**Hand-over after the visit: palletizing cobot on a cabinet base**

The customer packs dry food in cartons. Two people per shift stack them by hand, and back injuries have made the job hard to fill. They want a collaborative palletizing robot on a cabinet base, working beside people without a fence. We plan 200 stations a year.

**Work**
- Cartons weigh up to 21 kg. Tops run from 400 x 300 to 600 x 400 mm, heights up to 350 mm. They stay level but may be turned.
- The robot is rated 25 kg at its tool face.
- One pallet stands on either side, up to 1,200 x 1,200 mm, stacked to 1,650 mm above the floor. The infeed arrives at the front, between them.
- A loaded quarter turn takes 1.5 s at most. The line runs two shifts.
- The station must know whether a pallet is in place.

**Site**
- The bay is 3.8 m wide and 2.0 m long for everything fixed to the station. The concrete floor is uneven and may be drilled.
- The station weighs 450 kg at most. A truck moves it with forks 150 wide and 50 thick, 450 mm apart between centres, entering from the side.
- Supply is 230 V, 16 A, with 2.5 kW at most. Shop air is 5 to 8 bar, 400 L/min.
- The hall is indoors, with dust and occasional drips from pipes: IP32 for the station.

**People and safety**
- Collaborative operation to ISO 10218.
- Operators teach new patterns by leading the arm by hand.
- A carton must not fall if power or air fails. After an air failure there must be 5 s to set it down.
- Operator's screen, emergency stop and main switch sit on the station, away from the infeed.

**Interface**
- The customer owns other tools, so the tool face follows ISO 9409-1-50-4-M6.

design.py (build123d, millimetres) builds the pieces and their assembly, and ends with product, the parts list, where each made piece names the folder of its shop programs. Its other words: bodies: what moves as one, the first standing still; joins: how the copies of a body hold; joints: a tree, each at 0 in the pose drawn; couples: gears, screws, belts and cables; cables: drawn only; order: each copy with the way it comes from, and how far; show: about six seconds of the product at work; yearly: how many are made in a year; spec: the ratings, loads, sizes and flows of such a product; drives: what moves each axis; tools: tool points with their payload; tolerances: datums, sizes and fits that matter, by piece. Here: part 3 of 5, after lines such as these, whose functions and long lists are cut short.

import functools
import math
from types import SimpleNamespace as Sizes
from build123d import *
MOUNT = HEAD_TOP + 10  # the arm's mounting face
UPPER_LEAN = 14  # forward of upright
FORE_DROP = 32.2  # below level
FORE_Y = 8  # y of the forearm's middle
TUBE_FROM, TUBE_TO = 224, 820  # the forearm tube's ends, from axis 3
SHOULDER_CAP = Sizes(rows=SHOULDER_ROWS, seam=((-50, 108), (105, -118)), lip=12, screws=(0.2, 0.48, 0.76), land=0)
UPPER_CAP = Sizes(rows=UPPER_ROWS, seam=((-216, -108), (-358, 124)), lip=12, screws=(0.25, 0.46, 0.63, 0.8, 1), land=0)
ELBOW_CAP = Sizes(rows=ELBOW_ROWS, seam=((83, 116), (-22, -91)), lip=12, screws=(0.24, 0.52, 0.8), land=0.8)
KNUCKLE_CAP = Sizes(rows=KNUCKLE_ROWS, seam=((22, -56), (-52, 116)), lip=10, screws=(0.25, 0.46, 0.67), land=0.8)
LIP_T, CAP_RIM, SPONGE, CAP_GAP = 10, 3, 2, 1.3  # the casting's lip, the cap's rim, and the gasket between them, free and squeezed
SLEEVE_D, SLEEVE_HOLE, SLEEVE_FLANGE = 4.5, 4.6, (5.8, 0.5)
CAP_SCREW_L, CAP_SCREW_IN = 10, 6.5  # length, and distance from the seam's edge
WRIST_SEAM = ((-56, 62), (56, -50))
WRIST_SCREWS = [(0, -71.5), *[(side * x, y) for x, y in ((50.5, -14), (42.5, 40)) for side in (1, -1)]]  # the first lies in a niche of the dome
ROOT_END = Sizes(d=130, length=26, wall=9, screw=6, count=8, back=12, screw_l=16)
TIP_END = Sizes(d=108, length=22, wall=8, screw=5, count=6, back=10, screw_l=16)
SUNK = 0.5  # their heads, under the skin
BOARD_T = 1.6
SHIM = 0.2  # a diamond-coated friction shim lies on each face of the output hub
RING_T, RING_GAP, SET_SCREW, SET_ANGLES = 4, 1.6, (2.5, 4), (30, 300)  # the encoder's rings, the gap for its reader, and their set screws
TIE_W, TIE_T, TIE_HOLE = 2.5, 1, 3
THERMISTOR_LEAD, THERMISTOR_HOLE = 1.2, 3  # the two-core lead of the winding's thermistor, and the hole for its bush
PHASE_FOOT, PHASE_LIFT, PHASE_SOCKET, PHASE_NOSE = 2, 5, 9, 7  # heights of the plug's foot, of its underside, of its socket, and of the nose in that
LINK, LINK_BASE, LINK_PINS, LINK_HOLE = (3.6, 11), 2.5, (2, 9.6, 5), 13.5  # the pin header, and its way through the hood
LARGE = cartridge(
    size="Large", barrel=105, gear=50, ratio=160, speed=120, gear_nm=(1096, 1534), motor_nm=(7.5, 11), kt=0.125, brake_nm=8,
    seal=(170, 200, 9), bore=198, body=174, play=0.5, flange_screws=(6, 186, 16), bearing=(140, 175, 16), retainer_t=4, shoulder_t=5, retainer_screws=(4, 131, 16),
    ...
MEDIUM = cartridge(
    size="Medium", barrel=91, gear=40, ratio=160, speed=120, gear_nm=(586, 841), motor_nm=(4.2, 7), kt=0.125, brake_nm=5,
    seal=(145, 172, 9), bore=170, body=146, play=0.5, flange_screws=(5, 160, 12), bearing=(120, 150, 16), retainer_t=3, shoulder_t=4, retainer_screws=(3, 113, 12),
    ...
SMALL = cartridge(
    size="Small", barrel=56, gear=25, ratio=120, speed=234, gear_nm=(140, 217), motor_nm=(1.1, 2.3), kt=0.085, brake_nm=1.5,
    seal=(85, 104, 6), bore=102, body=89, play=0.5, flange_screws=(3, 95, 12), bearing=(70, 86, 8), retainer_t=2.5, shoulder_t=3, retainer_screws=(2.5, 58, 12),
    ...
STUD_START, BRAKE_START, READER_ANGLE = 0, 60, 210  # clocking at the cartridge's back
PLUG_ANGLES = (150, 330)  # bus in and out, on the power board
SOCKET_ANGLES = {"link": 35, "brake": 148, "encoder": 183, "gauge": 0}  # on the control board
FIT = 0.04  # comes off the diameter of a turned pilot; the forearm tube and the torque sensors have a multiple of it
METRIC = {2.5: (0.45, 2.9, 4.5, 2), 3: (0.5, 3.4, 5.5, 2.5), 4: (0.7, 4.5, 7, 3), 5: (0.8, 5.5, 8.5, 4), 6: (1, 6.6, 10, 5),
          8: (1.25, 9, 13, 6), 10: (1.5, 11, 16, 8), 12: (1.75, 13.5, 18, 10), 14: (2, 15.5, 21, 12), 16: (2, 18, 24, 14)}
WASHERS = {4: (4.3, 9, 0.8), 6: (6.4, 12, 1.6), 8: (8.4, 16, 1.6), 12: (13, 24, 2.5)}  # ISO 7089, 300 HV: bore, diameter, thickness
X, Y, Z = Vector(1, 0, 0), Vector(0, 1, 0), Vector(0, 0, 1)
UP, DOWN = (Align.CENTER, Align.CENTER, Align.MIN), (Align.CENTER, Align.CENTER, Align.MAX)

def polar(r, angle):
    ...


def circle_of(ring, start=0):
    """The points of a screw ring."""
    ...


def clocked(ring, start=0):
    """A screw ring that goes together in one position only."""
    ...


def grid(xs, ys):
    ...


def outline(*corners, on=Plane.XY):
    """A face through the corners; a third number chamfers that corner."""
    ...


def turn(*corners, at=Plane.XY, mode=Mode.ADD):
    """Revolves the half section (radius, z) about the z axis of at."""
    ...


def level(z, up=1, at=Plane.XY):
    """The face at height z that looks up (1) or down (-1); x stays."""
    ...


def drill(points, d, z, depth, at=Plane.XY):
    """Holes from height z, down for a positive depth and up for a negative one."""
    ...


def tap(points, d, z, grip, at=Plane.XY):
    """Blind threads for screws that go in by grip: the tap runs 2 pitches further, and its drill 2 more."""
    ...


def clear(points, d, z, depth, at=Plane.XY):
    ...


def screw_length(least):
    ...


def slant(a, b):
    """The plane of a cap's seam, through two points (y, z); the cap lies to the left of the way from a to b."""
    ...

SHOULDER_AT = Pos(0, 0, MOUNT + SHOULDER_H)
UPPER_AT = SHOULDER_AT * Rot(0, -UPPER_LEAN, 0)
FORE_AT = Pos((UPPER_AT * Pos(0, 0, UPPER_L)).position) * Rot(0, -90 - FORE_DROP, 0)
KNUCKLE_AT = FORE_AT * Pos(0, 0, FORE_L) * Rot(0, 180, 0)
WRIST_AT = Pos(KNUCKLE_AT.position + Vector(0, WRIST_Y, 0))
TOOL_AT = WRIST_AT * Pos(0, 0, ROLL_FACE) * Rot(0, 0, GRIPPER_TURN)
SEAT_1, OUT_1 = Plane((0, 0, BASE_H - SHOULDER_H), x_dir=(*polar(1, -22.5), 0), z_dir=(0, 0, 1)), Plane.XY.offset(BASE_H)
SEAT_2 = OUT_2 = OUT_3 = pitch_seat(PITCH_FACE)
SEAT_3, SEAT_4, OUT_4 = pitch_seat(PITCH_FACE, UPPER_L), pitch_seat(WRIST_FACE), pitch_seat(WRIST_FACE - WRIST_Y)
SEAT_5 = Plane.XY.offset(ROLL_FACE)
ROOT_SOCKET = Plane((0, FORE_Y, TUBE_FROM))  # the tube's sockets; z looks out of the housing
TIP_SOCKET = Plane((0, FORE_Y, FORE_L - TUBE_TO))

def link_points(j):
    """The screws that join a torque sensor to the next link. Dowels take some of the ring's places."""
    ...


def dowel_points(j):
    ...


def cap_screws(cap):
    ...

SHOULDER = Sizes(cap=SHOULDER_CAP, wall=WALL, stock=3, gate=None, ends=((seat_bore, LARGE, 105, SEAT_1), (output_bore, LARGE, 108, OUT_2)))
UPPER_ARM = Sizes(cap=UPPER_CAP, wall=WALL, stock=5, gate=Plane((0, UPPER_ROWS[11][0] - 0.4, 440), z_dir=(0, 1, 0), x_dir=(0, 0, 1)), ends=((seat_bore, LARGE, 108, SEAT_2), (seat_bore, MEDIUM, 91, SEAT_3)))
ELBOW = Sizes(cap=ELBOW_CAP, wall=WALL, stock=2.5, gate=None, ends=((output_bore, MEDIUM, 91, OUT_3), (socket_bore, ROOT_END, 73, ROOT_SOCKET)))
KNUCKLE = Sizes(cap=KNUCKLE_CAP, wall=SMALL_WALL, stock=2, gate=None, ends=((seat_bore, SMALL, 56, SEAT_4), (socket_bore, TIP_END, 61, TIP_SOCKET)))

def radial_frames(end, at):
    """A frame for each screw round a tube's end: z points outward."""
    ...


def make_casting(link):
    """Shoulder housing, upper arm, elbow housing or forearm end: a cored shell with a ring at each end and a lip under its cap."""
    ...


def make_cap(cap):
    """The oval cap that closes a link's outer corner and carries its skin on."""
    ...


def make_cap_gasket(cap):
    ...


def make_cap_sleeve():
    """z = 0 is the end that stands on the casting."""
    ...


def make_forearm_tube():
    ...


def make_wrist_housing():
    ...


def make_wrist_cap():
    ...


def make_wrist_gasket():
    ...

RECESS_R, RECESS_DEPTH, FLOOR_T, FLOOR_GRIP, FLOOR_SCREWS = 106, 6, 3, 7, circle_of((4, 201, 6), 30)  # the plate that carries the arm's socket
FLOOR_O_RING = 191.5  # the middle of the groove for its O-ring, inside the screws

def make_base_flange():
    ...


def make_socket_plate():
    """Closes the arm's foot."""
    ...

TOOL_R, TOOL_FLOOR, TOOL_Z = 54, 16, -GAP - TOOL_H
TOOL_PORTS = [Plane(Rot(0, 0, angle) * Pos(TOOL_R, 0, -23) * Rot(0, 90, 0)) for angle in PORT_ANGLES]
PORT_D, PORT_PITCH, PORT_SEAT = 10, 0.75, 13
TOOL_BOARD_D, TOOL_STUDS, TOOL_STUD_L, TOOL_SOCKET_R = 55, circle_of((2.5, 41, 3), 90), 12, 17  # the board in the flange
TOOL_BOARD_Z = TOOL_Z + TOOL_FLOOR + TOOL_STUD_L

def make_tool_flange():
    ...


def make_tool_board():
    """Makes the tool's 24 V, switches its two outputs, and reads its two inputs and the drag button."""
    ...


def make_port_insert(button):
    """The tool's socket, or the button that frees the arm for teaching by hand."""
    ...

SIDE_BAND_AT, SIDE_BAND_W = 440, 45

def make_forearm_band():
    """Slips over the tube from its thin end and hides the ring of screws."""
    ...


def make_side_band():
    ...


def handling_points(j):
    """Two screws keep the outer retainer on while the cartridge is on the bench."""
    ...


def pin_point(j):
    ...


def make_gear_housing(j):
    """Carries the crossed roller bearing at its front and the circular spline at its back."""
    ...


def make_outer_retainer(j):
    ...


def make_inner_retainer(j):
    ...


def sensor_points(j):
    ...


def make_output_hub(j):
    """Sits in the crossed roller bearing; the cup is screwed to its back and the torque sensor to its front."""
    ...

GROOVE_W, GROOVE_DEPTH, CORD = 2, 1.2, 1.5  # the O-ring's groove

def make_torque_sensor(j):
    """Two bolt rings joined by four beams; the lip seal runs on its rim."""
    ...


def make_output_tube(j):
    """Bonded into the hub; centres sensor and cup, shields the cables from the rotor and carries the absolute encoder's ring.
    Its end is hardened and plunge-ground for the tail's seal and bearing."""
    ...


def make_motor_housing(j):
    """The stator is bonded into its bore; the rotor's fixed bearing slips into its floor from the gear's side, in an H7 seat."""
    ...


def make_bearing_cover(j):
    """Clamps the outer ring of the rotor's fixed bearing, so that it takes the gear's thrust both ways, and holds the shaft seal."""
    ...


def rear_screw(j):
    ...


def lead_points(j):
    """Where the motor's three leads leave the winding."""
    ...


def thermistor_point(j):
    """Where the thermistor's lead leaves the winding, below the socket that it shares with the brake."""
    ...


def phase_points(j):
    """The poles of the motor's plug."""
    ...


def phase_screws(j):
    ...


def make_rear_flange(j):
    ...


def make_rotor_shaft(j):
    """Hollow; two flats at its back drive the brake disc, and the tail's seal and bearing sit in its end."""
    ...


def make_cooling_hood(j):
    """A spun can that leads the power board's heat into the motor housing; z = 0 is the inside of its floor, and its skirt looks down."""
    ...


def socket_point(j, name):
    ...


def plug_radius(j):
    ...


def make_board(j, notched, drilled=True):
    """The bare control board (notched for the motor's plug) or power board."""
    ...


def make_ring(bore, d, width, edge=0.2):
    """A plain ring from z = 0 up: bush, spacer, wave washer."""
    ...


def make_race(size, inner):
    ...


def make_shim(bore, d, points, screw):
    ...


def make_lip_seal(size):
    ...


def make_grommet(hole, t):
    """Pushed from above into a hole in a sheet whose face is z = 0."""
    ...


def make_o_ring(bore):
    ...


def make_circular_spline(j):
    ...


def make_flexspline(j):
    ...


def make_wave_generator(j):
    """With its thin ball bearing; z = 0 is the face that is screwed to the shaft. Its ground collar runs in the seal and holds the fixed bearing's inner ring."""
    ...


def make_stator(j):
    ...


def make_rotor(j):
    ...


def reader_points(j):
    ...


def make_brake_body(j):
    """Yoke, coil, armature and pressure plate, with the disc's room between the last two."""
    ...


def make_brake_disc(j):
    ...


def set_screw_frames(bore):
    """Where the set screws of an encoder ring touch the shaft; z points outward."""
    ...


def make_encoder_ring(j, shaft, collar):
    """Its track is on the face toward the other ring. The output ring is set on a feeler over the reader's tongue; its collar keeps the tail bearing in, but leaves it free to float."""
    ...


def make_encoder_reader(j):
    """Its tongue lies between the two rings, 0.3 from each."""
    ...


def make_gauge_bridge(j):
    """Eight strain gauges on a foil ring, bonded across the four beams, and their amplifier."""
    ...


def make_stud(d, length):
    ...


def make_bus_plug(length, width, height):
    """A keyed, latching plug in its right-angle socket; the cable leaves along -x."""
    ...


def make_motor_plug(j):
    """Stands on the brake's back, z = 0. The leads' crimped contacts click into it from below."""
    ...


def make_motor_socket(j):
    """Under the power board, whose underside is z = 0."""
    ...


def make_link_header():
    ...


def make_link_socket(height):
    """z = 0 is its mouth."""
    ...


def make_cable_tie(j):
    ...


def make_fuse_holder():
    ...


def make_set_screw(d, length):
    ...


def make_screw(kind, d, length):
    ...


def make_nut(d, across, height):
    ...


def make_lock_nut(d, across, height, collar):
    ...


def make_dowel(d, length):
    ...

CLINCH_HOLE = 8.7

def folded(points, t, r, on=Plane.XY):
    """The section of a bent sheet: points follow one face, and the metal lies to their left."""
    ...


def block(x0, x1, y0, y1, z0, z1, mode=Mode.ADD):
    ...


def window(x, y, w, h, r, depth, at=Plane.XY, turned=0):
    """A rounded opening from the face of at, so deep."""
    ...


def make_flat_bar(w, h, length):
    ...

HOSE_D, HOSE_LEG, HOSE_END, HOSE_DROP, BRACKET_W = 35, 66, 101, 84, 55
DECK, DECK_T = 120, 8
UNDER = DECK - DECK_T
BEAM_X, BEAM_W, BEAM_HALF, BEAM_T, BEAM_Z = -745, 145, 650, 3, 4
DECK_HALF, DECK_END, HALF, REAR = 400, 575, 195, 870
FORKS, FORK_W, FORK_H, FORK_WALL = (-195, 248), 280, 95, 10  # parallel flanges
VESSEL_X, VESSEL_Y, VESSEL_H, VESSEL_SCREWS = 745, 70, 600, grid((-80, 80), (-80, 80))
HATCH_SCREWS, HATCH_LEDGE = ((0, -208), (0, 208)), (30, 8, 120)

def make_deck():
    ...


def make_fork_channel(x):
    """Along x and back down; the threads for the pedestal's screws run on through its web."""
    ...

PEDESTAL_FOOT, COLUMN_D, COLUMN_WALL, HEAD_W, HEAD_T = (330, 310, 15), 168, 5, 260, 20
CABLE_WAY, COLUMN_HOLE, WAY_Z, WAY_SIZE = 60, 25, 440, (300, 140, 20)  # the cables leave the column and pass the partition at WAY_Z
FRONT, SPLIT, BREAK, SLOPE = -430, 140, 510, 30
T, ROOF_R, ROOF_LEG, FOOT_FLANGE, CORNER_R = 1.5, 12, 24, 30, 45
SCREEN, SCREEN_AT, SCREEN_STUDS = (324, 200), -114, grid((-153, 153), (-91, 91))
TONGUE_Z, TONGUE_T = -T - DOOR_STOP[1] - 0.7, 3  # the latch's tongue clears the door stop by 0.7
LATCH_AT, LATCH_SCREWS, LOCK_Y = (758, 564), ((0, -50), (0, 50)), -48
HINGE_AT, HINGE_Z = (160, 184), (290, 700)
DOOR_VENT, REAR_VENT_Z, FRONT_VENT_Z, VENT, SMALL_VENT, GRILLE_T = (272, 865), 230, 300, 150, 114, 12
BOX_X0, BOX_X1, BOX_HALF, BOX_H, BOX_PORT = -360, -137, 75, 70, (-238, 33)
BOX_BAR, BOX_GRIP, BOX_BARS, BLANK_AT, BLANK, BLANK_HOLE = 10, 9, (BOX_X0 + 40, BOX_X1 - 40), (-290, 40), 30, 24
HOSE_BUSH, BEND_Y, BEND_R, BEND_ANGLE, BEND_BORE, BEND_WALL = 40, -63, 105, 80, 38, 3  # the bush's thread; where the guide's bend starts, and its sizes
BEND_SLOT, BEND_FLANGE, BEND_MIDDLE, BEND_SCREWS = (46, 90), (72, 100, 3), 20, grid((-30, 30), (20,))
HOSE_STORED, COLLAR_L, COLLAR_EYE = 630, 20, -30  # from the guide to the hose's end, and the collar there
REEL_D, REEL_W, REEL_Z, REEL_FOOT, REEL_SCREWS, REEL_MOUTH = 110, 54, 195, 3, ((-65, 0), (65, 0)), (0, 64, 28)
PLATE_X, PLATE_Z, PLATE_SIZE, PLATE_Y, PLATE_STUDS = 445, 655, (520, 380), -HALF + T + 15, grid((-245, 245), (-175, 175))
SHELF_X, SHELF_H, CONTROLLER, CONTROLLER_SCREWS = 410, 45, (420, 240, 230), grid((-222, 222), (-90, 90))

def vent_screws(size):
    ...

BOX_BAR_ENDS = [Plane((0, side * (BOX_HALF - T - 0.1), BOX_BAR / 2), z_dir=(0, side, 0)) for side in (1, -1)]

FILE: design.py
def make_box_bar():
    """Lies across the roof; the cable box is screwed to its ends."""
    with BuildPart() as bar:
        Box(BOX_BAR, 2 * BOX_BAR_ENDS[0].origin.Y, BOX_BAR, align=UP)
        for end in BOX_BAR_ENDS:
            tap([(0, 0)], 3, 0, BOX_GRIP, end)
    return bar.part


def on_bend(angle):
    """The hose's place so far round the guide, from the roof under the port; z points on into the shroud."""
    return Pos(0, BEND_Y, BOX_PORT[1] - BEND_R) * Rot(-angle, 0, 0) * Pos(0, 0, BEND_R) * Rot(-90, 0, 0)


def make_hose_guide():
    """A bent tube on a flange, with a funnel at each end."""
    r, axis = BEND_BORE / 2, Axis((0, BEND_Y, BOX_PORT[1] - BEND_R), (-1, 0, 0))
    with BuildPart() as guide:
        with BuildSketch():
            with Locations((0, BEND_MIDDLE)):
                RectangleRounded(*BEND_FLANGE[:2], 6)
        extrude(amount=BEND_FLANGE[2])
        for radius, mode in ((r + BEND_WALL, Mode.ADD), (r, Mode.SUBTRACT)):
            revolve(on_bend(0) * Face(Wire.make_circle(radius)), axis, BEND_ANGLE, mode=mode)
        chamfer(guide.edges().filter_by(GeomType.CIRCLE).filter_by(lambda edge: abs(edge.radius - r) < 0.01), BEND_WALL / 2)
        clear(BEND_SCREWS, 4, 0, -BEND_FLANGE[2])
    return guide.part


def make_hose_collar():
    """Grips the last ribs of the hose, which ends at z = 0; the retractor's cord is tied to its eye."""
    with BuildPart() as collar:
        Cylinder(HOSE_D / 2 + 4, COLLAR_L, align=DOWN)
        block(COLLAR_EYE - 5, 0, -5, 5, -6, 0)
        drill([(0, 0)], HOSE_D, 0, COLLAR_L)
        drill([(COLLAR_EYE, 0)], 3, 0, 6)
    return collar.part


def make_retractor():
    """Lies on a wall, z = 0; its cord leaves along +y, and its stop rests on the mouth."""
    x, y, z = REEL_MOUTH
    with BuildPart() as reel:
        turn((0, 0), (REEL_D / 2, 0), (REEL_D / 2, REEL_W, 8), (0, REEL_W))
        Box(2 * REEL_SCREWS[1][0] + 16, 20, REEL_FOOT, align=UP)
        turn((0, -14), (5, -14), (5, -7), (8, -7, 1), (8, 0, 3), (0, 0), at=Plane((x, y, z), z_dir=(0, 1, 0)))
        clear(REEL_SCREWS, 6, REEL_FOOT, REEL_FOOT)
    return reel.part


def make_blank():
    with BuildPart() as blank:
        for size, height in ((BLANK, 1), (BLANK_HOLE + 0.1, -5)):
            with BuildSketch():
                RectangleRounded(size, size, 2)
            extrude(amount=height)
    return blank.part


def make_shelf():
    with BuildPart() as shelf:
        extrude(folded([(125, 0), (125, SHELF_H), (-125, SHELF_H), (-125, 0)], BEAM_T, 3, Plane.YZ), 240, both=True)
        drill(CONTROLLER_SCREWS, CLINCH_HOLE, SHELF_H, BEAM_T)
    return shelf.part


BACK_T, RAIL_L, RAIL_ROWS, RAIL_SCREWS = 4, 460, (120, 0), (-220, 220)
ON_PLATE = {"Brake resistor": (140, -120, 160, 30), "Valve pair": (-30, -120, 90, 60), "Filter regulator": (-170, -120, 70, 70)}  # x, y, width, depth


def plate_screws(name):
    x, y, w, _ = ON_PLATE[name]
    return [(x - w / 2 - 7, y), (x + w / 2 + 7, y)]


def make_back_plate():
    with BuildPart() as plate:
        with BuildSketch():
            RectangleRounded(*PLATE_SIZE, 6)
        extrude(amount=BACK_T)
        clear(PLATE_STUDS, 6, 0, -BACK_T)
        drill([*grid(RAIL_SCREWS, RAIL_ROWS), *[p for name in ON_PLATE for p in plate_screws(name)]], 4, 0, -BACK_T)
    return plate.part


# Bought units of the station
def make_mounting_rail():
    """EN 60715, 35 x 7.5."""
    with BuildPart() as rail:
        half = [(13.5, 0), (13.5, 6.5), (17.5, 6.5), (17.5, 7.5), (12.5, 7.5), (12.5, 1)]
        extrude(outline(*half, *[(-y, z) for y, z in half[::-1]], on=Plane.YZ), RAIL_L / 2, both=True)
        clear([(x, 0) for x in RAIL_SCREWS], 4, 1, 1)
    return rail.part


def make_rail_device(w, h, depth, poles):
    """A stepped case that clips over the rail's lips, with a row of terminals on each step."""
    with BuildPart() as device:
        half = [(17.6, 4), (h / 2, 4), (h / 2, 0.65 * depth), (h / 2 - 16, 0.65 * depth), (h / 2 - 16, depth, 2)]
        side = [(17.5, 7.5), (17.5, 6.5), (16.9, 6.5), *half]
        extrude(outline(*side, *[(-y, *rest) for y, *rest in side[::-1]], on=Plane.YZ), w / 2, both=True)
        drill(grid([w * ((k + 0.5) / poles - 0.5) for k in range(poles)], (8 - h / 2, h / 2 - 8)), 5, 0.65 * depth, 5)
    return device.part


def make_plate_device(name):
    _, _, w, depth = ON_PLATE[name]
    with BuildPart() as device:
        Box(w + 28, 30, 3, align=UP)
        if name == "Filter regulator":
            block(-w / 2, w / 2, -20, 20, 0, depth)
            for y, d, length in ((20, 40, 40), (-20, 44, -45)):  # knob and bowl
                add(Solid.make_cylinder(d / 2, abs(length), Plane((0, y, depth / 2 + 2), z_dir=(0, length, 0))))
        elif name == "Valve pair":
            block(-w / 2, w / 2, -30, 30, 0, 25)
            for x in (-20, 20):
                block(x - 13, x + 13, -45, 45, 25, depth)
        else:
            block(-w / 2, w / 2, -30, 30, 0, depth)
            for y in range(-20, 21, 10):
                block(-w / 2, w / 2, y - 2, y + 2, depth - 6, depth, Mode.SUBTRACT)  # fins
        clear([(-w / 2 - 7, 0), (w / 2 + 7, 0)], 4, 3, 3)
    return device.part


CONTROLLER_SOCKETS = {"arm": (170, 60), "control": (-170, 0), "mains": (-120, 0), "shunt": (-70, 0), "safety": (-20, 0), "bus": (30, 0), "logic": (80, 0)}


def make_controller():
    length, w, h = CONTROLLER
    with BuildPart() as controller:
        Box(length, w, h, align=UP)
        chamfer(controller.faces().sort_by(Axis.Z)[-1].edges(), 4)
        Box(length + 46, w - 30, 2, align=UP)
        for k in range(9):
            block(length / 2 - 2, length / 2, -80, 80, 40 + 18 * k, 48 + 18 * k, Mode.SUBTRACT)  # air slots
        with Locations(*[(x, y, h) for x, y in CONTROLLER_SOCKETS.values()]):
            Box(18, 26, 12, align=UP)
        clear(CONTROLLER_SCREWS, 6, 2, 2)
    return controller.part


def make_vessel():
    with BuildPart() as vessel:
        with BuildSketch(Plane.XZ):
            with Locations((0, (VESSEL_H + 5) / 2)):
                RectangleRounded(160, VESSEL_H - 35, 50)
                RectangleRounded(154, VESSEL_H - 41, 47, mode=Mode.SUBTRACT)
            split(bisect_by=Plane.YZ)
        revolve(axis=Axis.Z)
        turn((0, 0), (50, 0), (50, 25), (30, 22), (0, 22))
        Box(180, 180, 3, align=UP)
        turn((0, VESSEL_H - 17), (18, VESSEL_H - 17), (18, VESSEL_H), (0, VESSEL_H))
        for z, start, end in ((13, 40, 85), (VESSEL_H - 7, 16, 50)):  # drain cock and safety valve look toward the door
            turn((0, start), (6, start), (6, end, 1), (0, end), at=Plane((0, 0, z), z_dir=(0, 1, 0)))
        drill([(0, -8), (0, 8)], 8.2, VESSEL_H, 20)
        clear(VESSEL_SCREWS, 6, 3, 3)
    return vessel.part


def make_grille(size, fan):
    """Louvres over a filter mat; the one at the rear has a 120 fan behind it."""
    with BuildPart() as grille:
        Box(size, size, GRILLE_T, align=UP)
        fillet(grille.faces().sort_by(Axis.Z)[-1].edges(), 4)
        Box(size - 30, size - 30, 38 if fan else 6, align=DOWN)
        slats = int((size - 20) / 7)
        with Locations(*[(0, 7 * (k - (slats - 1) / 2), GRILLE_T) for k in range(slats)]):
            Box(size - 36, 3.6, GRILLE_T - 1, align=DOWN, mode=Mode.SUBTRACT)
        window(0, 0, size - 36, size - 36, 1, 8, level(2))
        if fan:
            drill([(0, 0)], size - 37, 0, 40)
            turn((0, -8), (22, -8), (22, -36), (0, -36))
            with PolarLocations(0, 5):
                block(0, (size - 34) / 2, -9, 9, -22, -19)
        drill(vent_screws(size), 4, 0, -6)
    return grille.part


def make_screen():
    with BuildPart() as screen:
        Box(*SCREEN, 3, align=UP)
        Box(SCREEN[0] - 33, SCREEN[1] - 33, 40, align=DOWN)
        block(-148.5, 148.5, -84.5, 84.5, 2, 3, Mode.SUBTRACT)
        with Locations(*SCREEN_STUDS):
            Cylinder(2, 8, align=DOWN)
    return screen.part


def make_screen_glass():
    with BuildPart() as glass:
        block(-147, 147, -83, 83, 2, 3)
    return glass.part


ARM_SOCKET = (25, 14)  # its nose and its shank
# Parts that stand in a round hole of a panel: the head's outline (radius, z), the thread, and the shank's length
PANEL_PARTS = {
    "Push button": ([(14, 0), (14, 2.5, 0.8), (10.5, 2.5), (10.5, 1.5), (10, 1.5), (10, 3.2, 0.5)], 22, 30),
    "Stop button": ([(14, 0), (14, 8), (21, 8), (22, 14), (19, 19), (10, 21.5)], 22, 30),
    "Isolator": ([(26, 0), (26, 14, 2)], 22, 30),
    "Signal lamp": ([(28, 0), (28, 20), *[(28 * math.cos(a * math.pi / 16), 20 + 27 * math.sin(a * math.pi / 16)) for a in range(1, 8)]], 22, 16),
    "Mains inlet": ([(14, 0), (14, 5), (11, 5), (11, 9), (13, 9), (13, 18, 3)], 22, 12),
    "Air inlet": ([(14, 0), (14, 5), (8, 5), (8, 12), (6, 12), (6, 22, 1)], 22, 12),
    "Arm socket": ([(24, 0), (24, 5), (20, 5), (20, ARM_SOCKET[0], 1)], 32, ARM_SOCKET[1]),
    "Hose fitting": ([(22, 0), (22, 12, 1.5)], 25, 12),
    "Hose bush": ([(22.5, 0), (22.5, 12, 1)], HOSE_BUSH, 8)}
PANEL_BORES = {"Air inlet": 8.2, "Hose fitting": 18, "Hose bush": HOSE_D + 1}


def make_panel_part(name):
    head, d, length = PANEL_PARTS[name]
    with BuildPart() as part:
        turn((0, -length), (d / 2, -length, 0.6), (d / 2, 0), *head, (0, head[-1][1]))
        if name == "Isolator":
            block(-8, 8, -25, 25, 14, 32)  # its handle
        if name in PANEL_BORES:
            drill([(0, 0)], PANEL_BORES[name], 30, 60)
        if name == "Hose bush":
            fillet(part.faces().sort_by(Axis.Z)[-1].inner_wires()[0].edges(), 3)  # bell mouth
    return part.part


def make_contact_block(w, depth):
    """Screws onto a switch's shank from behind the panel."""
    with BuildPart() as contacts:
        Cylinder(15, 8, align=DOWN)
        block(-w / 2, w / 2, -w / 2, w / 2, -depth, -8)
        drill([(0, 0)], 22, 0, 31)
    return contacts.part


def make_earth_stud():
    with BuildPart() as stud:
        turn((0, 0), (8, 0), (8, 2), (2, 2), (2, 12, 0.4), (0, 12))
    return stud.part


HINGE_R, HINGE_W, DOOR_SWING = 24, 30, 95

def make_hinge_lug():
    """Fixed half of a concealed hinge; the pin is the z axis, and the wall lies toward +y."""
    reach = HALF - T - HINGE_AT[1]
    with BuildPart() as lug:
        for z in (-HINGE_W / 2 - 4.2, HINGE_W / 2 + 0.2):
            block(-16, 5, -5, reach, z, z + 4)
        block(-16, -12, -5, reach, -HINGE_W / 2 - 1, HINGE_W / 2 + 1)
        Cylinder(2.5, HINGE_W + 2)
    return lug.part


def make_hinge_arm():
    """Its swan neck passes round the edge of the opening."""
    reach = HALF - T - HINGE_AT[1]
    with BuildPart() as arm:
        with BuildSketch():
            Circle(HINGE_R + 3)
            Circle(HINGE_R, mode=Mode.SUBTRACT)
            add(outline((0, 0), polar(60, -78), (60, -60), (60, reach), (0, reach)), mode=Mode.INTERSECT)
            add(Rot(0, 0, -75) * outline((0, -1.5), (HINGE_R + 1, -1.5), (HINGE_R + 1, 1.5), (0, 1.5)))
            add(outline((HINGE_R, reach - 3), (HINGE_R + 30, reach - 3), (HINGE_R + 30, reach), (HINGE_R, reach)))
            Circle(5)
            Circle(2.55, mode=Mode.SUBTRACT)
        extrude(amount=HINGE_W / 2, both=True)
    return arm.part


def make_latch_case():
    with BuildPart() as case:
        with BuildSketch():
            RectangleRounded(32, 128, 8)
        extrude(amount=7)
        Cylinder(10, -TONGUE_Z - 0.1, align=DOWN)
        drill([(0, 0)], 10.1, 7, 14)
        drill(LATCH_SCREWS, 4, 0, -6)
    return case.part


def make_latch_handle():
    with BuildPart() as handle:
        with BuildSketch(Plane.XY.offset(7.1)):
            RectangleRounded(14, 116, 5)
        extrude(amount=8)
        turn((4.2, 14.5), (5, 14.5), (5, 16), (4.2, 16), at=Plane((0, LOCK_Y, 0)), mode=Mode.SUBTRACT)  # the lock's barrel and keyway
        window(0, LOCK_Y, 1.6, 6, 0.3, 6, level(16))
        turn((0, 8), (5, 8), (5, TONGUE_Z), (0, TONGUE_Z))
        Box(7, 7, TONGUE_T - TONGUE_Z - 0.1, align=DOWN)
        drill([(0, 0)], 4, TONGUE_Z - TONGUE_T, -9)
    return handle.part


def make_latch_tongue():
    with BuildPart() as tongue:
        block(-46, 9, -9, 9, TONGUE_Z - TONGUE_T, TONGUE_Z)
        chamfer(tongue.edges().filter_by(Axis.X).group_by(Axis.Z)[-1], 1.5)  # leads in behind the stop
        Box(7.05, 7.05, 20, mode=Mode.SUBTRACT)
    return tongue.part


# ---------------------------------------------------------------- The product: pieces, their places, and the order of assembly
PIECES, MAKERS, PLACES, JOINS, CABLES = {}, {}, {}, [], []
BODIES = {name: [] for name in ("station", "shoulder", "upper arm", "forearm", "wrist", "tool", "door", "latch")}
HOME = Location()
FLIP = Rot(180, 0, 0)
SILVER, BLUE, GREY, YELLOW, FRAME = "#cfd0d2 paint", "#34368f paint", "#d6d6d6 paint", "#dcae22 paint", "#bdbdc0 paint"
# Every casting is heat treated to T6
ALU, HARD_ALU, CAST, STEEL, STRONG_STEEL, SHEET = "aluminium 6061-T6", "aluminium 7075-T6", "aluminium A356", "mild steel S235", "steel C45", "steel DC01"


def made(name, material, finish, maker, *sizes, **more):
    PIECES[name], MAKERS[name] = {"folder": name.lower().replace(" ", "_"), "material": material, "finish": finish, **more}, (maker, sizes)
    return name


def bought(name, what, maker, *sizes, **more):
    PIECES[name], MAKERS[name] = {"bought": what, **more}, (maker, sizes)
    return name


def placed(name):
    """Every copy of a piece, each in its place."""
    maker, sizes = MAKERS[name]
    piece = maker(*sizes)
    return [place * piece for place in PLACES[name]]


def threads(points, d, z0, z1, male=False, pitch=None, at=Plane.XY):
    return [{"male": male, "d": d, "pitch": pitch or METRIC[d][0], "from": list(at.from_local_coords((x, y, z0))), "to": list(at.from_local_coords((x, y, z1)))} for x, y in points]


def point(at, *p):
    return [round(v, 3) for v in (at * Pos(*p)).position]


def way(at, v):
    return [round(c, 5) + 0 for c in ((at * Pos(v)).position - at.position).normalized()]


def put(name, at, body):
    PLACES.setdefault(name, []).append(at)
    BODIES.setdefault(body, []).append(f"{name}-{len(PLACES[name])}")
    return BODIES[body][-1]


class Bench:
    """A run of assembly steps, and the body that its pieces belong to."""

    def __init__(self, body="station"):
        self.steps, self.body = [], body

    def bring(self, copies, at, come, travel):
        self.steps.append({"put": copies, "from": way(at, come), "travel": travel} if self.steps else {"put": copies})

    def fit(self, name, at=HOME, come=Z, travel=100, body=None, **joins):
        """Puts one copy in along come, a direction of its own frame; joins: kind = the copies that it is joined to."""
        return self.each(name, [at], come, travel, body, **joins)[0]

    def each(self, name, places, come=Z, travel=100, body=None, **joins):
        copies = [put(name, at, body or self.body) for at in places]
        for direction in dict.fromkeys(tuple(way(at, come)) for at in places):
            self.bring([c for c, at in zip(copies, places) if tuple(way(at, come)) == direction], HOME, Vector(direction), travel)
        JOINS.extend([copy, other, kind] for kind, others in joins.items() for other in ([others] if isinstance(others, str) else others) for copy in copies)
        return copies

    def pair(self, first, second, at, come, travel):
        """The two halves of a bought unit, each as (name, body), which go in together."""
        copies = [put(name, at, body) for name, body in (first, second)]
        self.bring(copies, at, come, travel)
        return copies

    def round_ring(self, name, at, points, z, up, body, travel, aside=0, then=0):
        """Fasteners that bear at height z of at and look up (1) or down (-1). With aside, each comes in from the side of its ring."""
        places = [at * Pos(x, y, z) * (HOME if up > 0 else FLIP) for x, y in points]
        if not aside:
            return self.each(name, places, Z, travel, body)
        for place, p in zip(places, points):
            moves = [Vector(way(place, Z)) * travel, Vector(way(at, Vector(*p))) * aside, Vector(way(place, Z)) * then]
            self.steps.append({"put": [put(name, place, body or self.body)], "path": [[round(c, 2) for c in move] for move in moves if move.length]})

    def screws(self, d, length, at, points=((0, 0),), z=0, up=1, body=None, kind="ISO4762", travel=None, **round_about):
        title = {"ISO4762": "Screw", "ISO7380": "Button screw", "ISO10642": "Countersunk screw"}[kind]
        name = bought(f"{title} M{d}x{length}", f"{kind} M{d}x{length}", make_screw, kind, d, length)
        return self.round_ring(name, at, points, z, up, body, travel or length + 12, **round_about)

    def washers(self, d, at, points, z, up=1, body=None, travel=20):
        """Returns the height at which the screws bear."""
        self.round_ring(bought(f"Washer M{d}", f"ISO7089 M{d}", make_ring, *WASHERS[d], 0.1), at, points, z, up, body, travel)
        return z + up * WASHERS[d][2]

    def nuts(self, d, at, points, z, up=1, body=None, **round_about):
        name = bought(f"Nut M{d}", f"ISO4032 M{d}", make_nut, d, *{4: (7, 3.2), 5: (8, 4.7), 10: (16, 8.4), 16: (24, 14.8)}[d])
        return self.round_ring(name, at, points, z, up, body, 4 * d + 10, **round_about)

    def lock_nuts(self, d, at, points, z, body=None, **round_about):
        name = bought(f"Lock nut M{d}", f"ISO10511 M{d}", make_lock_nut, d, *{4: (7, 3.2, 5)}[d])
        return self.round_ring(name, at, points, z, -1, body, 4 * d + 10, **round_about)

    def from_below(self):
        """The last step's pieces come up through the open bottom of a cabinet or hood."""
        step = self.steps[-1]
        travel = step.pop("travel")
        step["path"] = [[c * travel for c in step.pop("from")], [0, 0, -1000]]

    def join_in(self, title, bench, at=HOME, come=Z, travel=300):
        self.steps.append({"group": title, "steps": bench.steps})
        self.steps.append({"put": ["@" + title], "from": way(at, come), "travel": travel} if len(self.steps) > 1 else {"put": ["@" + title]})


def cable(d, finish, *stations):
    """Each station is (body, frame, point, direction)."""
    CABLES.append({"d": d, "finish": finish, "through": [[body, point(at, *p), way(at, Vector(v))] for body, at, p, v in stations]})


def dowel(d, length):
    return bought(f"Dowel {d}x{length}", f"ISO2338 {d}x{length}", make_dowel, d, length)  # m6, in a hole reamed to H7


def stud(d, length):
    return bought(f"Stud M{d}x{length}", f"male-female hexagon standoff M{d} x {length} + 6, brass", make_stud, d, length, material="brass C360", finish="brass",
                  threads=threads([(0, 0)], d, 0, -6, True) + threads([(0, 0)], d, length, length - min(length - 0.5, 7)))


def lip_seal(name, size):
    return bought(name, "rotary shaft seal {} x {} x {}, NBR".format(*size), make_lip_seal, size, material="rubber NBR", finish="black rubber")


def race_pair(title, what, size, grams):
    return [bought(f"{title} {ring} ring", what, make_race, size, ring == "inner", material="bearing steel", finish="ground steel", grams=grams / 2) for ring in ("outer", "inner")]


JOINTS, DRIVES, COUPLES = [], [], []


def build_cartridge(axis, j, seat, out, host, link):
    """One joint, built on the bench. seat, out: its frame in the casting that holds it and in the link on its output."""
    n, r, spin = j.size, j.rear, f"{axis} rotor"
    gear = f"strain wave reducer, high-torque cup component set {j.gear}, {j.ratio} to 1, hollow wave generator, {j.gear_nm[0]} N m average, {j.gear_nm[1]} N m peak"
    motor = f"frameless torque motor {j.stator} x {j.stack}, 48 V, {j.watts} W at {j.rpm} rpm, {j.motor_nm[0]} N m, {j.motor_nm[1]} N m peak, back EMF {j.kt} V s/rad, with thermistor and three leads of {j.lead_mm2} mm2"
    brake = f"spring-applied hollow-shaft brake {j.brake_d} x {j.brake_l}, {j.brake_nm} N m, 24 V 12 W"
    encoder = f"dual magnetic ring encoder {j.ring_d}, absolute on both rings: 17 bit for the rotor, 20 bit with a battery-free turn counter for the output, 5 V"
    balls = race_pair(f"{r} rotor bearing", f"ball bearing {j.ball_name}-2RS, {j.ball[0]} x {j.ball[1]} x {j.ball[2]}", j.ball, 40 if j is not SMALL else 8)
    tails = race_pair(f"{r} tail bearing", "ball bearing {}-2RS, {} x {} x {}".format(j.tail_name, *j.tail), j.tail, 7 if j is not SMALL else 4)
    rollers = race_pair(f"{n} output bearing", "crossed roller bearing {} x {} x {}, sealed on both sides".format(*j.bearing), j.bearing, j.grams["bearing"])

    def z(height, at=seat):
        return at * Pos(0, 0, height)

    def shim(title, bore, d, *screws):
        return bought(f"{n} {title} shim", f"diamond-coated friction shim {bore} x {d} x {SHIM}", make_shim, bore, d, *screws, material="spring steel", finish="grey steel")

    drive = Bench(host)
    housing = drive.fit(made(f"{n} motor housing", ALU, "aluminium", make_motor_housing, j), seat)
    stator = drive.fit(bought(f"{n} stator", motor, make_stator, j, material="laminated silicon steel and copper", finish="copper", grams=j.grams["stator"]), z(j.stack_z), Z, 70, glue=housing)
    turning = Bench(spin)
    shaft = turning.fit(made(f"{n} rotor shaft", STRONG_STEEL, "steel", make_rotor_shaft, j), seat)
    rotor = turning.fit(bought(f"{n} rotor", motor, make_rotor, j, material="steel ring with neodymium magnets", finish="nickel", grams=j.grams["rotor"]), z(j.stack_z - 1), Z, 90, glue=shaft)
    drive.join_in(f"{axis} rotor", turning, seat, Z, 110)
    # Each bearing is pressed on by its inner ring, against the shaft's other end, while its outer ring slips into its seat
    front = drive.pair((balls[0], host), (balls[1], spin), z(j.ball_z), -Z, 25)
    lid = Bench(host)
    cover = lid.fit(made(f"{r} bearing cover", HARD_ALU, "aluminium", make_bearing_cover, j), z(j.floor_z))
    lid.fit(lip_seal(f"{r} shaft seal", j.shaft_seal), z(j.floor_z + j.shaft_seal[2]) * FLIP, Z, 20, press=cover)
    drive.join_in(f"{axis} bearing cover", lid, seat, -Z, 20)
    drive.screws(j.small_screw, screw_length(2.4 * j.small_screw), seat, circle_of(j.cover_screws), j.floor_z + j.small_screw + 0.2, -1)
    rear = drive.pair((balls[0], host), (balls[1], spin), z(j.rear_z - 2), Z, 60)
    JOINS.extend([[front[1], shaft, "press"], [rear[1], shaft, "press"]])
    # The wave washer is 2 high when free, and 1 as fitted
    drive.fit(bought(f"{r} wave washer", f"wave spring washer for a {j.ball[1]} bearing, free height 2", make_ring, j.ball[1] - 3.4, j.ball[1] - 0.4, 1, 0.1, material="spring steel", finish="blackened steel"), z(j.rear_z - 2 + j.ball[2]), Z, 50)
    flange = drive.fit(made(f"{n} rear flange", ALU, "aluminium", make_rear_flange, j), seat, Z, 60)
    bush = bought(f"{n} cable bush", f"silicone cable bush for a hole of {j.bush_d}", make_ring, j.lead_d + 0.4, j.bush_d + 0.3, j.brake_z - j.rear_z + 2, material="silicone", finish="white silicone")
    drive.each(bush, [seat * Pos(x, y, j.rear_z - 2) for x, y in lead_points(j)], Z, 20, press=flange)
    bush = bought(f"{r} thermistor bush", f"silicone cable bush for a hole of {THERMISTOR_HOLE}, {j.brake_z - j.rear_z + 2:g} long", make_ring, THERMISTOR_LEAD + 0.4, THERMISTOR_HOLE + 0.3, j.brake_z - j.rear_z + 2, material="silicone", finish="white silicone")
    drive.fit(bush, seat * Pos(*thermistor_point(j), j.rear_z - 2), Z, 20, press=flange)
    drive.screws(j.small_screw, rear_screw(j), seat, clocked(j.rear_screws, 45), j.brake_z)
    taps = threads(circle_of(j.stud_ring, STUD_START), j.stud_ring[0], j.brake_l, j.brake_l - 6.8) + threads(reader_points(j) + phase_screws(j), 2.5, j.brake_l, j.brake_l - 6)
    _, disc = drive.pair((bought(f"{n} brake", brake, make_brake_body, j, material=STEEL, finish="zinc steel", grams=j.grams["brake"] * 0.9, threads=taps), host),
                         (bought(f"{n} brake disc", brake, make_brake_disc, j, material="aluminium with linings", finish="black", grams=j.grams["brake"] * 0.1), spin), z(j.brake_z), Z, 40)
    d = j.brake_screws[0]
    drive.screws(d, screw_length(j.brake_l + 0.4 * d), seat, circle_of(j.brake_screws, BRAKE_START), j.back_z - d - 0.5)
    phases = f"keyed blind-mate plug and board socket, three poles, 48 V {j.phase_amps} A and twice that for seconds"
    drive.fit(bought(f"{r} motor plug", f"plug of a {phases}", make_motor_plug, j, material="PA6", finish="#e0c030 plastic", grams=j.phase_amps / 7), z(j.back_z), Z, 30)
    drive.screws(2.5, 6, seat, phase_screws(j), j.back_z + PHASE_FOOT, travel=30)
    wave = drive.fit(bought(f"{n} wave generator", gear, make_wave_generator, j, material="bearing steel", finish="bright steel", grams=j.grams["wave"]), z(j.shaft_z), -Z, 30, spin)
    drive.screws(j.wave_screws[0], 10, seat, circle_of(j.wave_screws, 45), j.shaft_z - 5, -1, spin, travel=30)

    output = Bench(link)
    hub = output.fit(made(f"{n} output hub", HARD_ALU, "aluminium", make_output_hub, j), out)
    output.pair((rollers[0], host), (rollers[1], link), z(j.bearing_z, out), -Z, 40)
    output.fit(made(f"{n} inner retainer", STRONG_STEEL, "blackened steel", make_inner_retainer, j), z(j.retainer_z, out), -Z, 30)
    d = j.retainer_screws[0]
    output.screws(d, screw_length(j.retainer_t + 1.4 * d), out, circle_of(j.retainer_screws), j.retainer_z, -1)
    output.fit(made(f"{n} output tube", STRONG_STEEL, "steel", make_output_tube, j), out, -Z, 210, glue=hub)
    output.fit(shim("cup", j.cup_bore + 1, j.cup_boss[0], circle_of(j.cup_screws), j.cup_screws[0]), z(j.pocket_z, out), Z, 175)
    cup = output.fit(bought(f"{n} flexspline", gear, make_flexspline, j, material="alloy steel", finish="bright steel", grams=j.grams["cup"]), z(j.cup_z, out), Z, 170)
    d = j.cup_screws[0]
    output.screws(d, screw_length(j.cup_boss[1] + 1.2 * d), out, circle_of(j.cup_screws), j.cup_z + j.cup_boss[1], travel=80)

    unit = Bench(host)
    case = unit.fit(made(f"{n} gear housing", HARD_ALU, "aluminium", make_gear_housing, j), seat)
    unit.fit(dowel(*j.spline_pin), seat * Pos(*pin_point(j)[0], j.floor_z + 5 - j.spline_pin[1]), Z, 45, press=case)
    unit.fit(bought(f"{n} circular spline", gear, make_circular_spline, j, material="ductile iron", finish="grey steel", grams=j.grams["spline"]), z(j.spline_z), Z, 40)
    unit.join_in(f"{axis} output", output, seat, -Z, 200)
    unit.fit(made(f"{n} outer retainer", STRONG_STEEL, "blackened steel", make_outer_retainer, j), z(j.retainer_z), -Z, 30)
    unit.screws(j.small_screw, screw_length(j.retainer_t + 1.4 * j.small_screw), seat, handling_points(j), j.retainer_z, -1)
    # The cup stands in the circular spline, in plain sight, before the wave generator is eased into it
    unit.join_in(f"{axis} motor", drive, seat, Z, 140)
    d = j.spline_screws[0]
    unit.screws(d, screw_length(j.floor_t + j.spline_w + 1.2 * d), seat, circle_of(j.spline_screws), j.room_z, travel=130)
    unit.fit(lip_seal(f"{r} tail seal", j.tail_seal), z(j.end_z - j.tail[2]) * FLIP, -Z, 25, spin, press=shaft)
    JOINS.append([unit.pair((tails[0], spin), (tails[1], link), z(j.end_z - j.tail[2]), Z, 25)[0], shaft, "press"])
    unit.fit(shim("sensor", j.cup_bore + 5, min(2 * j.windows[0], j.hub_boss) - 1, sensor_points(j), j.sensor_screws[0]), z(j.hub_z, out), -Z, 30, link)
    sensor = unit.fit(made(f"{n} torque sensor", HARD_ALU, "anodised aluminium", make_torque_sensor, j), out, -Z, 30, link)
    d = j.sensor_screws[0]
    unit.screws(d, screw_length(j.hub_z - j.sensor_z + 1.3 * d), out, sensor_points(j), j.sensor_z, -1, link)
    unit.fit(bought(f"{n} gauge bridge", f"strain gauge full bridge on a foil ring {2 * j.windows[1] - 2}, with amplifier, 5 V", make_gauge_bridge, j, material="polyimide", finish="#b8742a plastic", grams=round(j.windows[1] / 20)), z(j.sensor_z, out), -Z, 20, link, glue=sensor)
    pin = 12 if j is not SMALL else 10
    unit.each(dowel(j.dowel, pin), [out * Pos(x, y, j.sensor_z - 5) for x, y in dowel_points(j)], -Z, 20, link, press=sensor)
    unit.fit(bought(f"{n} O-ring", f"ORING {j.o_ring - CORD}x{CORD}", make_o_ring, j.o_ring - CORD), z(j.sensor_z + GROOVE_DEPTH / 2, out), -Z, 15, link)

    def encoder_ring(title, d, height, body):
        at, frames = z(height), set_screw_frames(d)
        taps = [thread for frame in frames for thread in threads([(0, 0)], SET_SCREW[0], (j.ring_d - d) / 2, 0, at=frame)]
        unit.fit(bought(f"{r} {title} ring", encoder, make_encoder_ring, j, d, body == link, material=STEEL, finish="black", threads=taps), at, Z, 25, body)
        unit.each(bought("Set screw M{}x{}".format(*SET_SCREW), "ISO4026 M{}x{}".format(*SET_SCREW), make_set_screw, *SET_SCREW), [at * frame.offset(SET_SCREW[1]).location for frame in frames], Z, 25, body)

    encoder_ring("rotor", j.ball[0] - 5, j.back_z + 1, spin)
    unit.fit(bought(f"{r} encoder reader", encoder, make_encoder_reader, j, material="PPS", finish="black plastic"), z(j.back_z), Z, 25)
    unit.screws(2.5, 6, seat, reader_points(j), j.back_z + 2)
    encoder_ring("output", j.tube[0] - FIT, j.end_z + RING_GAP, link)
    d, studs, (pad_w, pad_l, pad_t), hood_top = j.stud_ring[0], circle_of(j.stud_ring, STUD_START), j.pad, j.hood_z + j.hood_t
    unit.round_ring(stud(d, j.studs[0]), seat, studs, j.back_z, 1, host, 25)
    # Both boards get their connectors, and the power board its open cable ties, before they go in
    control, link_at = Bench(host), z(j.control_z + BOARD_T) * Pos(*socket_point(j, "link")) * Rot(0, 0, SOCKET_ANGLES["link"])
    board = control.fit(made(f"{r} control board", "FR4", "green", make_board, j, True), z(j.control_z))
    control.fit(bought("Link header", "pin header, 2 x 8 poles, 60 V 1 A", make_link_header, material="PA6", finish="black plastic", grams=0.5), link_at, Z, 20, solder=board)
    unit.join_in(f"{axis} control board", control, seat, Z, 30)
    unit.round_ring(stud(d, j.studs[1]), seat, studs, j.control_z + BOARD_T, 1, host, 25)
    hood = unit.fit(made(f"{n} cooling hood", "aluminium 1050-H14", "anodised aluminium", make_cooling_hood, j), z(j.hood_z), Z, 80)
    # The transistors and shunts under the power board sink into the pad, which stays on the hood when the board is lifted
    pad = bought(f"{r} gap pad", f"soft insulating gap pad {pad_w} x {pad_l} x {pad_t}, 6 W/mK, self-adhesive on one face", make_flat_bar, pad_w, pad_t, pad_l, material="silicone", finish="grey silicone")
    unit.fit(pad, seat * Rot(0, 0, 90) * Pos(j.pad_y, 0, hood_top), Z, 20, glue=hood)
    unit.round_ring(bought(f"Spacer M{d}", f"brass spacer {d + 0.2:g} x {2 * d:g} x {pad_t}", make_ring, d + 0.2, 2 * d, pad_t, material="brass C360", finish="brass"), seat, studs, hood_top, 1, host, 20)
    power, height = Bench(host), round(j.power_z - j.control_z - BOARD_T - LINK_BASE, 1)
    board = power.fit(made(f"{r} power board", "FR4", "green", make_board, j, False), z(j.power_z))
    plug_ = bought(f"{r} bus plug", f"keyed plug and board socket, 48 V {j.plug_amps} A and twice that for seconds, with four signal poles", make_bus_plug, *j.plug, material="PA6", finish="#e0c030 plastic", grams=5)
    power.each(plug_, [plug_at(j, seat, k) for k in (0, 1)], Z, 20, solder=board)
    power.fit(bought(f"{r} motor socket", f"socket of a {phases}", make_motor_socket, j, material="PA6", finish="#e0c030 plastic", grams=j.phase_amps / 10), z(j.power_z), -Z, 20, solder=board)
    power.fit(bought(f"{r} link socket", f"socket strip, 2 x 8 poles, {height:g} high, 60 V 1 A", make_link_socket, height, material="PA6", finish="black plastic", grams=0.5), z(LINK_BASE, link_at), -Z, 20, solder=board)
    tie = bought(f"{r} cable tie", f"cable tie {TIE_W} wide", make_cable_tie, j, material="PA6", finish="black plastic", flexible=True)
    power.steps.append({"put": [put(tie, plug_at(j, seat, k) * Pos(j.tie[0] - plug_radius(j), 0), host) for k in (0, 1)], "in_place": "tied"})
    unit.join_in(f"{axis} power board", power, seat, Z, 30)
    unit.screws(d, screw_length(j.power_z + BOARD_T - j.hood_z + 1.3 * d), seat, studs, j.power_z + BOARD_T)

    JOINTS.append({"name": spin, "type": "hinge", "on": host, "moves": spin, "at": point(seat, 0, 0, 0), "axis": way(seat, Z)})
    for start, pole in zip(lead_points(j), phase_points(j)):
        lead = ((*start, j.stack_z + j.stack + j.winding), (*start, j.brake_z), (*pole, j.back_z + PHASE_LIFT), (*pole, j.back_z + PHASE_LIFT + 6))
        cable(j.lead_d, "red silicone", *[(host, seat, p, Z) for p in lead])
    coil = seat * Pos(*socket_point(j, "brake")) * Rot(0, 0, SOCKET_ANGLES["brake"])
    cable(1.6, "black silicone", (host, coil, (-2, 0, j.back_z), Z), (host, coil, (0, 0, j.control_z - 3), Z))
    rise = [(host, seat, (*thermistor_point(j), height), Z) for height in (j.stack_z + j.stack + j.winding, j.back_z)]
    cable(THERMISTOR_LEAD, "blue silicone", *rise, (host, coil, (0, 2, j.control_z - 3), Z if j.thermistor_r < j.board[0] / 2 else -X))
    cable(1.2, "grey plastic", (host, seat * Rot(0, 0, READER_ANGLE), (j.ring_d / 2 + 6, -3, j.back_z + 4.5), -Y), (host, seat * Rot(0, 0, SOCKET_ANGLES["encoder"]), (j.board[0] / 2 - 7, 3, j.control_z - 3), -Y))
    return unit, dict(stator=stator, rotor=rotor, wave=wave, cup=cup, spin=spin)


def plug_at(j, seat, k):
    return seat * Rot(0, 0, PLUG_ANGLES[k]) * Pos(plug_radius(j), 0, j.power_z + BOARD_T)


def install(bench, axis, j, seat, out, host, link, on, span):
    """Slides a cartridge into its casting, bolts it, and seals it; on: the body nearer the base."""
    unit, parts = build_cartridge(axis, j, seat, out, host, link)
    casting = next(c for c in BODIES[host][::-1] if PIECES[c.rpartition("-")[0]].get("material") == CAST)
    bench.join_in(f"{axis} cartridge", unit, seat, -Z, 230)
    d = j.flange_screws[0]
    bench.screws(d, screw_length(j.ledge_z - j.retainer_z + 1.6 * d), seat, clocked(j.flange_screws), j.retainer_z, -1, host, travel=70)
    bench.fit(lip_seal(f"{j.size} output seal", j.seal), seat, -Z, 25, host, press=casting)
    place = 0 if on == "station" else len(DRIVES)
    JOINTS.insert(place, {"name": axis, "type": "hinge", "on": on, "moves": link if on == host else host, "at": point(seat, 0, 0, 0), "axis": way(seat, Z), "range": span})
    # With the circular spline held the cup turns against the rotor
    COUPLES.append({"follows": parts["spin"], "drive": axis, "ratio": -j.ratio if on == host else j.ratio, "between": [parts["wave"], parts["cup"]], "unit": True})
    rated, peak = (min(limit, round(nm * j.ratio * GEAR_EFFICIENCY)) for limit, nm in zip(j.gear_nm, j.motor_nm))
    DRIVES.insert(place, {"joint": axis, "by": [parts["stator"], parts["rotor"]], "rated": rated, "peak": peak, "speed": j.speed, "brake": True})


# The ranges are the axes' own, with no hard stops; the encoders count whole turns without power. In this station the controller's safe limits
# keep the arm off itself and the cabinet, and spare the hose. That is fast in the lower holder and slides in the others: axes 3 to 5 share the slack
# of its bow over the elbow, which gives axis 5 180 degrees either way, and axes 1 and 2 draw theirs from the retractor, which holds 560.
# Axis 1 works from -115 to 145 degrees, over the infeed and both pallets; at 145, with the arm right down, the hose is drawn out by about 450.
GEAR_EFFICIENCY, FULL = 0.8, [-360, 360]
BENT = 90 + FORE_DROP - UPPER_LEAN  # the elbow, from straight


def bolt_on(bench, j, out, body, travel):
    d, points = j.link_screws[0], link_points(j)
    heads = bench.washers(d, out, points, j.sensor_z - j.link_t, -1, body, travel)
    bench.screws(d, screw_length(j.sensor_z - heads + 1.3 * d), out, points, heads, -1, body, travel=travel)


def sealed_screws(bench, d, length, at, points, z):
    """Screws from below, each on a sealing washer."""
    size = (d + 0.1, METRIC[d][2] + 0.2, 1)
    washer = bought(f"Sealing washer M{d}", "stainless sealing washer M{}, {} x {} x {}, with a bonded lip".format(d, *size), make_ring, *size, 0.1, material="stainless steel 304", finish="stainless steel")
    bench.round_ring(washer, at, points, z, -1, "tool", 60)
    bench.screws(d, length, at, points, z - size[2], -1, "tool", travel=70)


def cap_gasket(bench, title, seam, body, come, *maker):
    bench.fit(made(f"{title} gasket", "foam", "black foam", *maker), seam * Pos(0, 0, (CAP_GAP - SPONGE) / 2), come, 150, body)


def screw_cap(bench, seam, points, body, travel):
    what = "flanged compression limiter for M3, {} x {:g}, flange {} x {}, brass".format(SLEEVE_D, CAP_GAP + CAP_RIM, *SLEEVE_FLANGE)
    bench.round_ring(bought("Cap sleeve", what, make_cap_sleeve, material="brass C360", finish="nickel"), seam, points, 0, 1, body, travel)
    bench.screws(3, CAP_SCREW_L, seam, points, CAP_GAP + CAP_RIM + SLEEVE_FLANGE[1], 1, body, travel=travel)


def close_cap(bench, title, cap, at, body):
    seam = at * slant(*cap.seam).location
    cap_gasket(bench, title, seam, body, Z, make_cap_gasket, cap)
    bench.fit(made(f"{title} cap", "PC-ABS", BLUE, make_cap, cap), seam * Pos(0, 0, CAP_GAP), Z, 150, body)
    screw_cap(bench, seam, cap_screws(cap), body, 60)


def panel_part(bench, name, what, finish, places, t, grams, contacts=None):
    """A head from outside, and its nut or contact block from behind a panel of thickness t."""
    _, d, length = PANEL_PARTS[name]
    bench.each(bought(name, what, make_panel_part, name, material="PA6", finish=finish, grams=grams, threads=threads([(0, 0)], d, 0, -length, True, 1.5)), places, Z, 60)
    if contacts:
        nut = bought(f"{name} contacts", f"contact block for {what}", make_contact_block, *contacts, material="PA6", finish="black plastic", grams=grams, threads=threads([(0, 0)], d, 0, -31, pitch=1.5))
        bench.each(nut, [at * Pos(0, 0, -t) for at in places], -Z, 34)
    else:
        nut = bought(f"Panel nut M{d}", f"panel nut M{d} x 1.5", make_nut, d, d + 6, 5, material="PA6", finish="black plastic", threads=threads([(0, 0)], d, 0, 5, pitch=1.5))
        bench.each(nut, [at * Pos(0, 0, -t) * FLIP for at in places], Z, length + 2)


# The arm, from the shoulder out
BASE_AT, TUBE_AT = Pos(0, 0, MOUNT), FORE_AT * Pos(0, FORE_Y, TUBE_FROM)
S1, S2, S3, S4, S5 = SHOULDER_AT * SEAT_1.location, UPPER_AT * SEAT_2.location, UPPER_AT * SEAT_3.location, KNUCKLE_AT * SEAT_4.location, WRIST_AT * SEAT_5.location
O1, O2, O3, O4, O5 = BASE_AT * OUT_1.location, SHOULDER_AT * OUT_2.location, FORE_AT * OUT_3.location, WRIST_AT * OUT_4.location, TOOL_AT

arm = Bench("shoulder")
arm.fit(made("Shoulder housing", CAST, SILVER, make_casting, SHOULDER), SHOULDER_AT)

upper = Bench("upper arm")
upper.fit(made("Upper arm", CAST, SILVER, make_casting, UPPER_ARM), UPPER_AT)
install(upper, "shoulder", LARGE, S2, O2, "upper arm", "shoulder", "shoulder", FULL)
install(upper, "elbow", MEDIUM, S3, O3, "upper arm", "forearm", "upper arm", [round(-170 - BENT), round(170 - BENT)])  # this end has no cap: it is plugged in outside, on its leads' service loop
arm.join_in("upper arm", upper, HOME, -Y, 60)
bolt_on(arm, LARGE, O2, "shoulder", 250)  # through the empty shoulder; in service axis 1's boards and hood lift off for the lowest screws

install(arm, "base", LARGE, S1, O1, "shoulder", "station", "station", FULL)
arm.fit(made("Base flange", CAST, BLUE, make_base_flange), BASE_AT, -Z, 60, "station")
bolt_on(arm, LARGE, O1, "station", 120)
arm.fit(bought("Foot O-ring", f"ORING {FLOOR_O_RING - CORD}x{CORD}", make_o_ring, FLOOR_O_RING - CORD), BASE_AT * Pos(0, 0, RECESS_DEPTH + GROOVE_DEPTH / 2), -Z, 20, "station")
floor_, FLOOR_AT = Bench(), BASE_AT * Pos(0, 0, RECESS_DEPTH - FLOOR_T)
floor_.fit(made("Socket plate", "aluminium 5052-H32", "aluminium", make_socket_plate), FLOOR_AT)
ARM_CONNECTOR = "hybrid connector M40, two poles 48 V 70 A and twice that for seconds, earth and four signal poles"
panel_part(floor_, "Arm socket", f"panel socket M32, IP67, of a {ARM_CONNECTOR}", "black plastic", [FLOOR_AT * FLIP], FLOOR_T, 90)
PIECES["Arm socket"]["threads"] += threads([(0, 0)], 40, 5, ARM_SOCKET[0], True, 1.5)
arm.join_in("socket plate", floor_, HOME, -Z, 40)
arm.screws(4, 10, FLOOR_AT, FLOOR_SCREWS, 0, -1, "station", "ISO7380")

fore = Bench("forearm")
tube = fore.fit(made("Forearm tube", CAST, SILVER, make_forearm_tube), TUBE_AT)
for title, link, at, socket, end in (("Elbow housing", ELBOW, FORE_AT, ROOT_SOCKET, ROOT_END), ("Forearm end", KNUCKLE, KNUCKLE_AT, TIP_SOCKET, TIP_END)):
    fore.fit(made(title, CAST, SILVER, make_casting, link), at, -Z, 60, glue=tube)  # the bond takes up the play, and seals spigot and screws
    for frame in radial_frames(end, socket):
        fore.screws(end.screw, end.screw_l, at * frame.location, z=link.ends[1][2] - SUNK, kind="ISO10642")
    if link is ELBOW:
        fore.fit(made("Forearm band", "PA12", BLUE, make_forearm_band), FORE_AT * Pos(0, FORE_Y), Z, 680, glue=tube)
fore.fit(made("Side band", "PC-ABS", BLUE, make_side_band), FORE_AT * Pos(0, FORE_Y, SIDE_BAND_AT), Y, 90, glue=tube)
install(fore, "wrist pitch", SMALL, S4, O4, "forearm", "wrist", "forearm", FULL)
arm.join_in("forearm", fore, HOME, Y, 60)
bolt_on(arm, MEDIUM, O3, "forearm", 220)

FUSE_AT = FORE_AT * Pos(16, FORE_Y, 35)  # it hangs in the plus lead, under the elbow's cap
arm.fit(bought("Wrist fuse", "in-line holder with a fuse, 58 V 25 A", make_fuse_holder, material="PA6", finish="black plastic", grams=10), FUSE_AT, Y, 120, "forearm")

arm.fit(made("Wrist housing", CAST, BLUE, make_wrist_housing), WRIST_AT, Y, 40, "wrist")
bolt_on(arm, SMALL, O4, "wrist", 130)
install(arm, "tool roll", SMALL, S5, O5, "wrist", "tool", "wrist", FULL)
port_threads = [thread for port in TOOL_PORTS for thread in threads([(0, 0)], PORT_D, -3, -25, pitch=PORT_PITCH, at=port)]
hand = Bench("tool")
hand.fit(made("Tool flange", ALU, "anodised aluminium", make_tool_flange, threads=port_threads), TOOL_AT)
for port, title, what in zip(TOOL_PORTS, ("Tool socket", "Drag button"), ("round panel socket M10 x 0.75, 8 poles, 24 V 0.5 A, IP67", "push button M10 x 0.75, 24 V, IP67")):
    hand.fit(bought(title, what, make_port_insert, title == "Drag button", material="brass C360", finish="nickel", grams=8, threads=threads([(0, 0)], PORT_D, -3, -20, True, PORT_PITCH)), TOOL_AT * port.location, Z, 30)
hand.round_ring(stud(2.5, TOOL_STUD_L), TOOL_AT, TOOL_STUDS, TOOL_Z + TOOL_FLOOR, 1, "tool", 40)
hand.fit(made("Tool board", "FR4", "green", make_tool_board), TOOL_AT * Pos(0, 0, TOOL_BOARD_Z), Z, 30)
hand.screws(2.5, 6, TOOL_AT, TOOL_STUDS, TOOL_BOARD_Z + BOARD_T, travel=30)
arm.join_in("tool flange", hand, HOME, -Z, 30)
sealed_screws(arm, SMALL.link_screws[0], 16, O5, link_points(SMALL), SMALL.sensor_z - SMALL.link_t)
for args in (("Shoulder", SHOULDER_CAP, SHOULDER_AT, "shoulder"), ("Upper arm", UPPER_CAP, UPPER_AT, "upper arm"), ("Elbow", ELBOW_CAP, FORE_AT, "forearm"), ("Forearm", KNUCKLE_CAP, KNUCKLE_AT, "forearm")):
    close_cap(arm, *args)
WRIST_SEAM_AT = WRIST_AT * slant(*WRIST_SEAM).location
cap_gasket(arm, "Wrist", WRIST_SEAM_AT, "wrist", Vector(0, 1, 1), make_wrist_gasket)
arm.fit(made("Wrist cap", "PC-ABS", BLUE, make_wrist_cap), WRIST_AT, Z, 140, "wrist")
screw_cap(arm, WRIST_SEAM_AT, WRIST_SCREWS, "wrist", 90)

# Every painted assembly has an earth stud of its own
EARTH = {"cabinet": Plane((SPLIT + 25, T - HALF, 620), z_dir=Y).location, "door": Plane((230, HALF - T, 640), z_dir=-Y).location, "frame": Pos(740, -60, DECK),
         "pedestal": Pos(155, -62, DECK + PEDESTAL_FOOT[2]), "shroud": Plane((SPLIT - 90, T - HALF, WAY_Z - 50), z_dir=Y).location}


def earth_stud(bench, name, on):
    body = "door" if name == "door" else "station"
    bench.fit(bought("Earth stud", "earthing weld stud M4 x 10 with collar", make_earth_stud, material=STEEL, finish="copper", threads=threads([(0, 0)], 4, 2, 12, True)), EARTH[name], Z, 20, body, weld=on)
    bench.nuts(4, EARTH[name], [(0, 0)], 2, 1, body)


def grommet(bench, hole, t, at, sheet):
    bench.fit(bought(f"Grommet {hole}", f"push-in cable grommet for a hole of {hole}", make_grommet, hole, t, material="rubber EPDM", finish="black rubber"), at, Z, 12, press=sheet)


# The base frame
ALONG_Y, UPRIGHT, SIDES = Rot(0, 0, 90), Rot(90, 0, 0), (1, -1)
frame_ = Bench()
deck = frame_.fit(made("Deck", STEEL, FRAME, make_deck), Pos(0, 0, UNDER))
for title, x_ in zip(("Front", "Rear"), FORKS):
    frame_.fit(made(f"{title} fork channel", STEEL, FRAME, make_fork_channel, x_), Pos(x_, 0, UNDER) * ALONG_Y * FLIP, Z, weld=deck)
LEDGE_HOLE = [(HATCH_LEDGE[2] / 2, 0)]
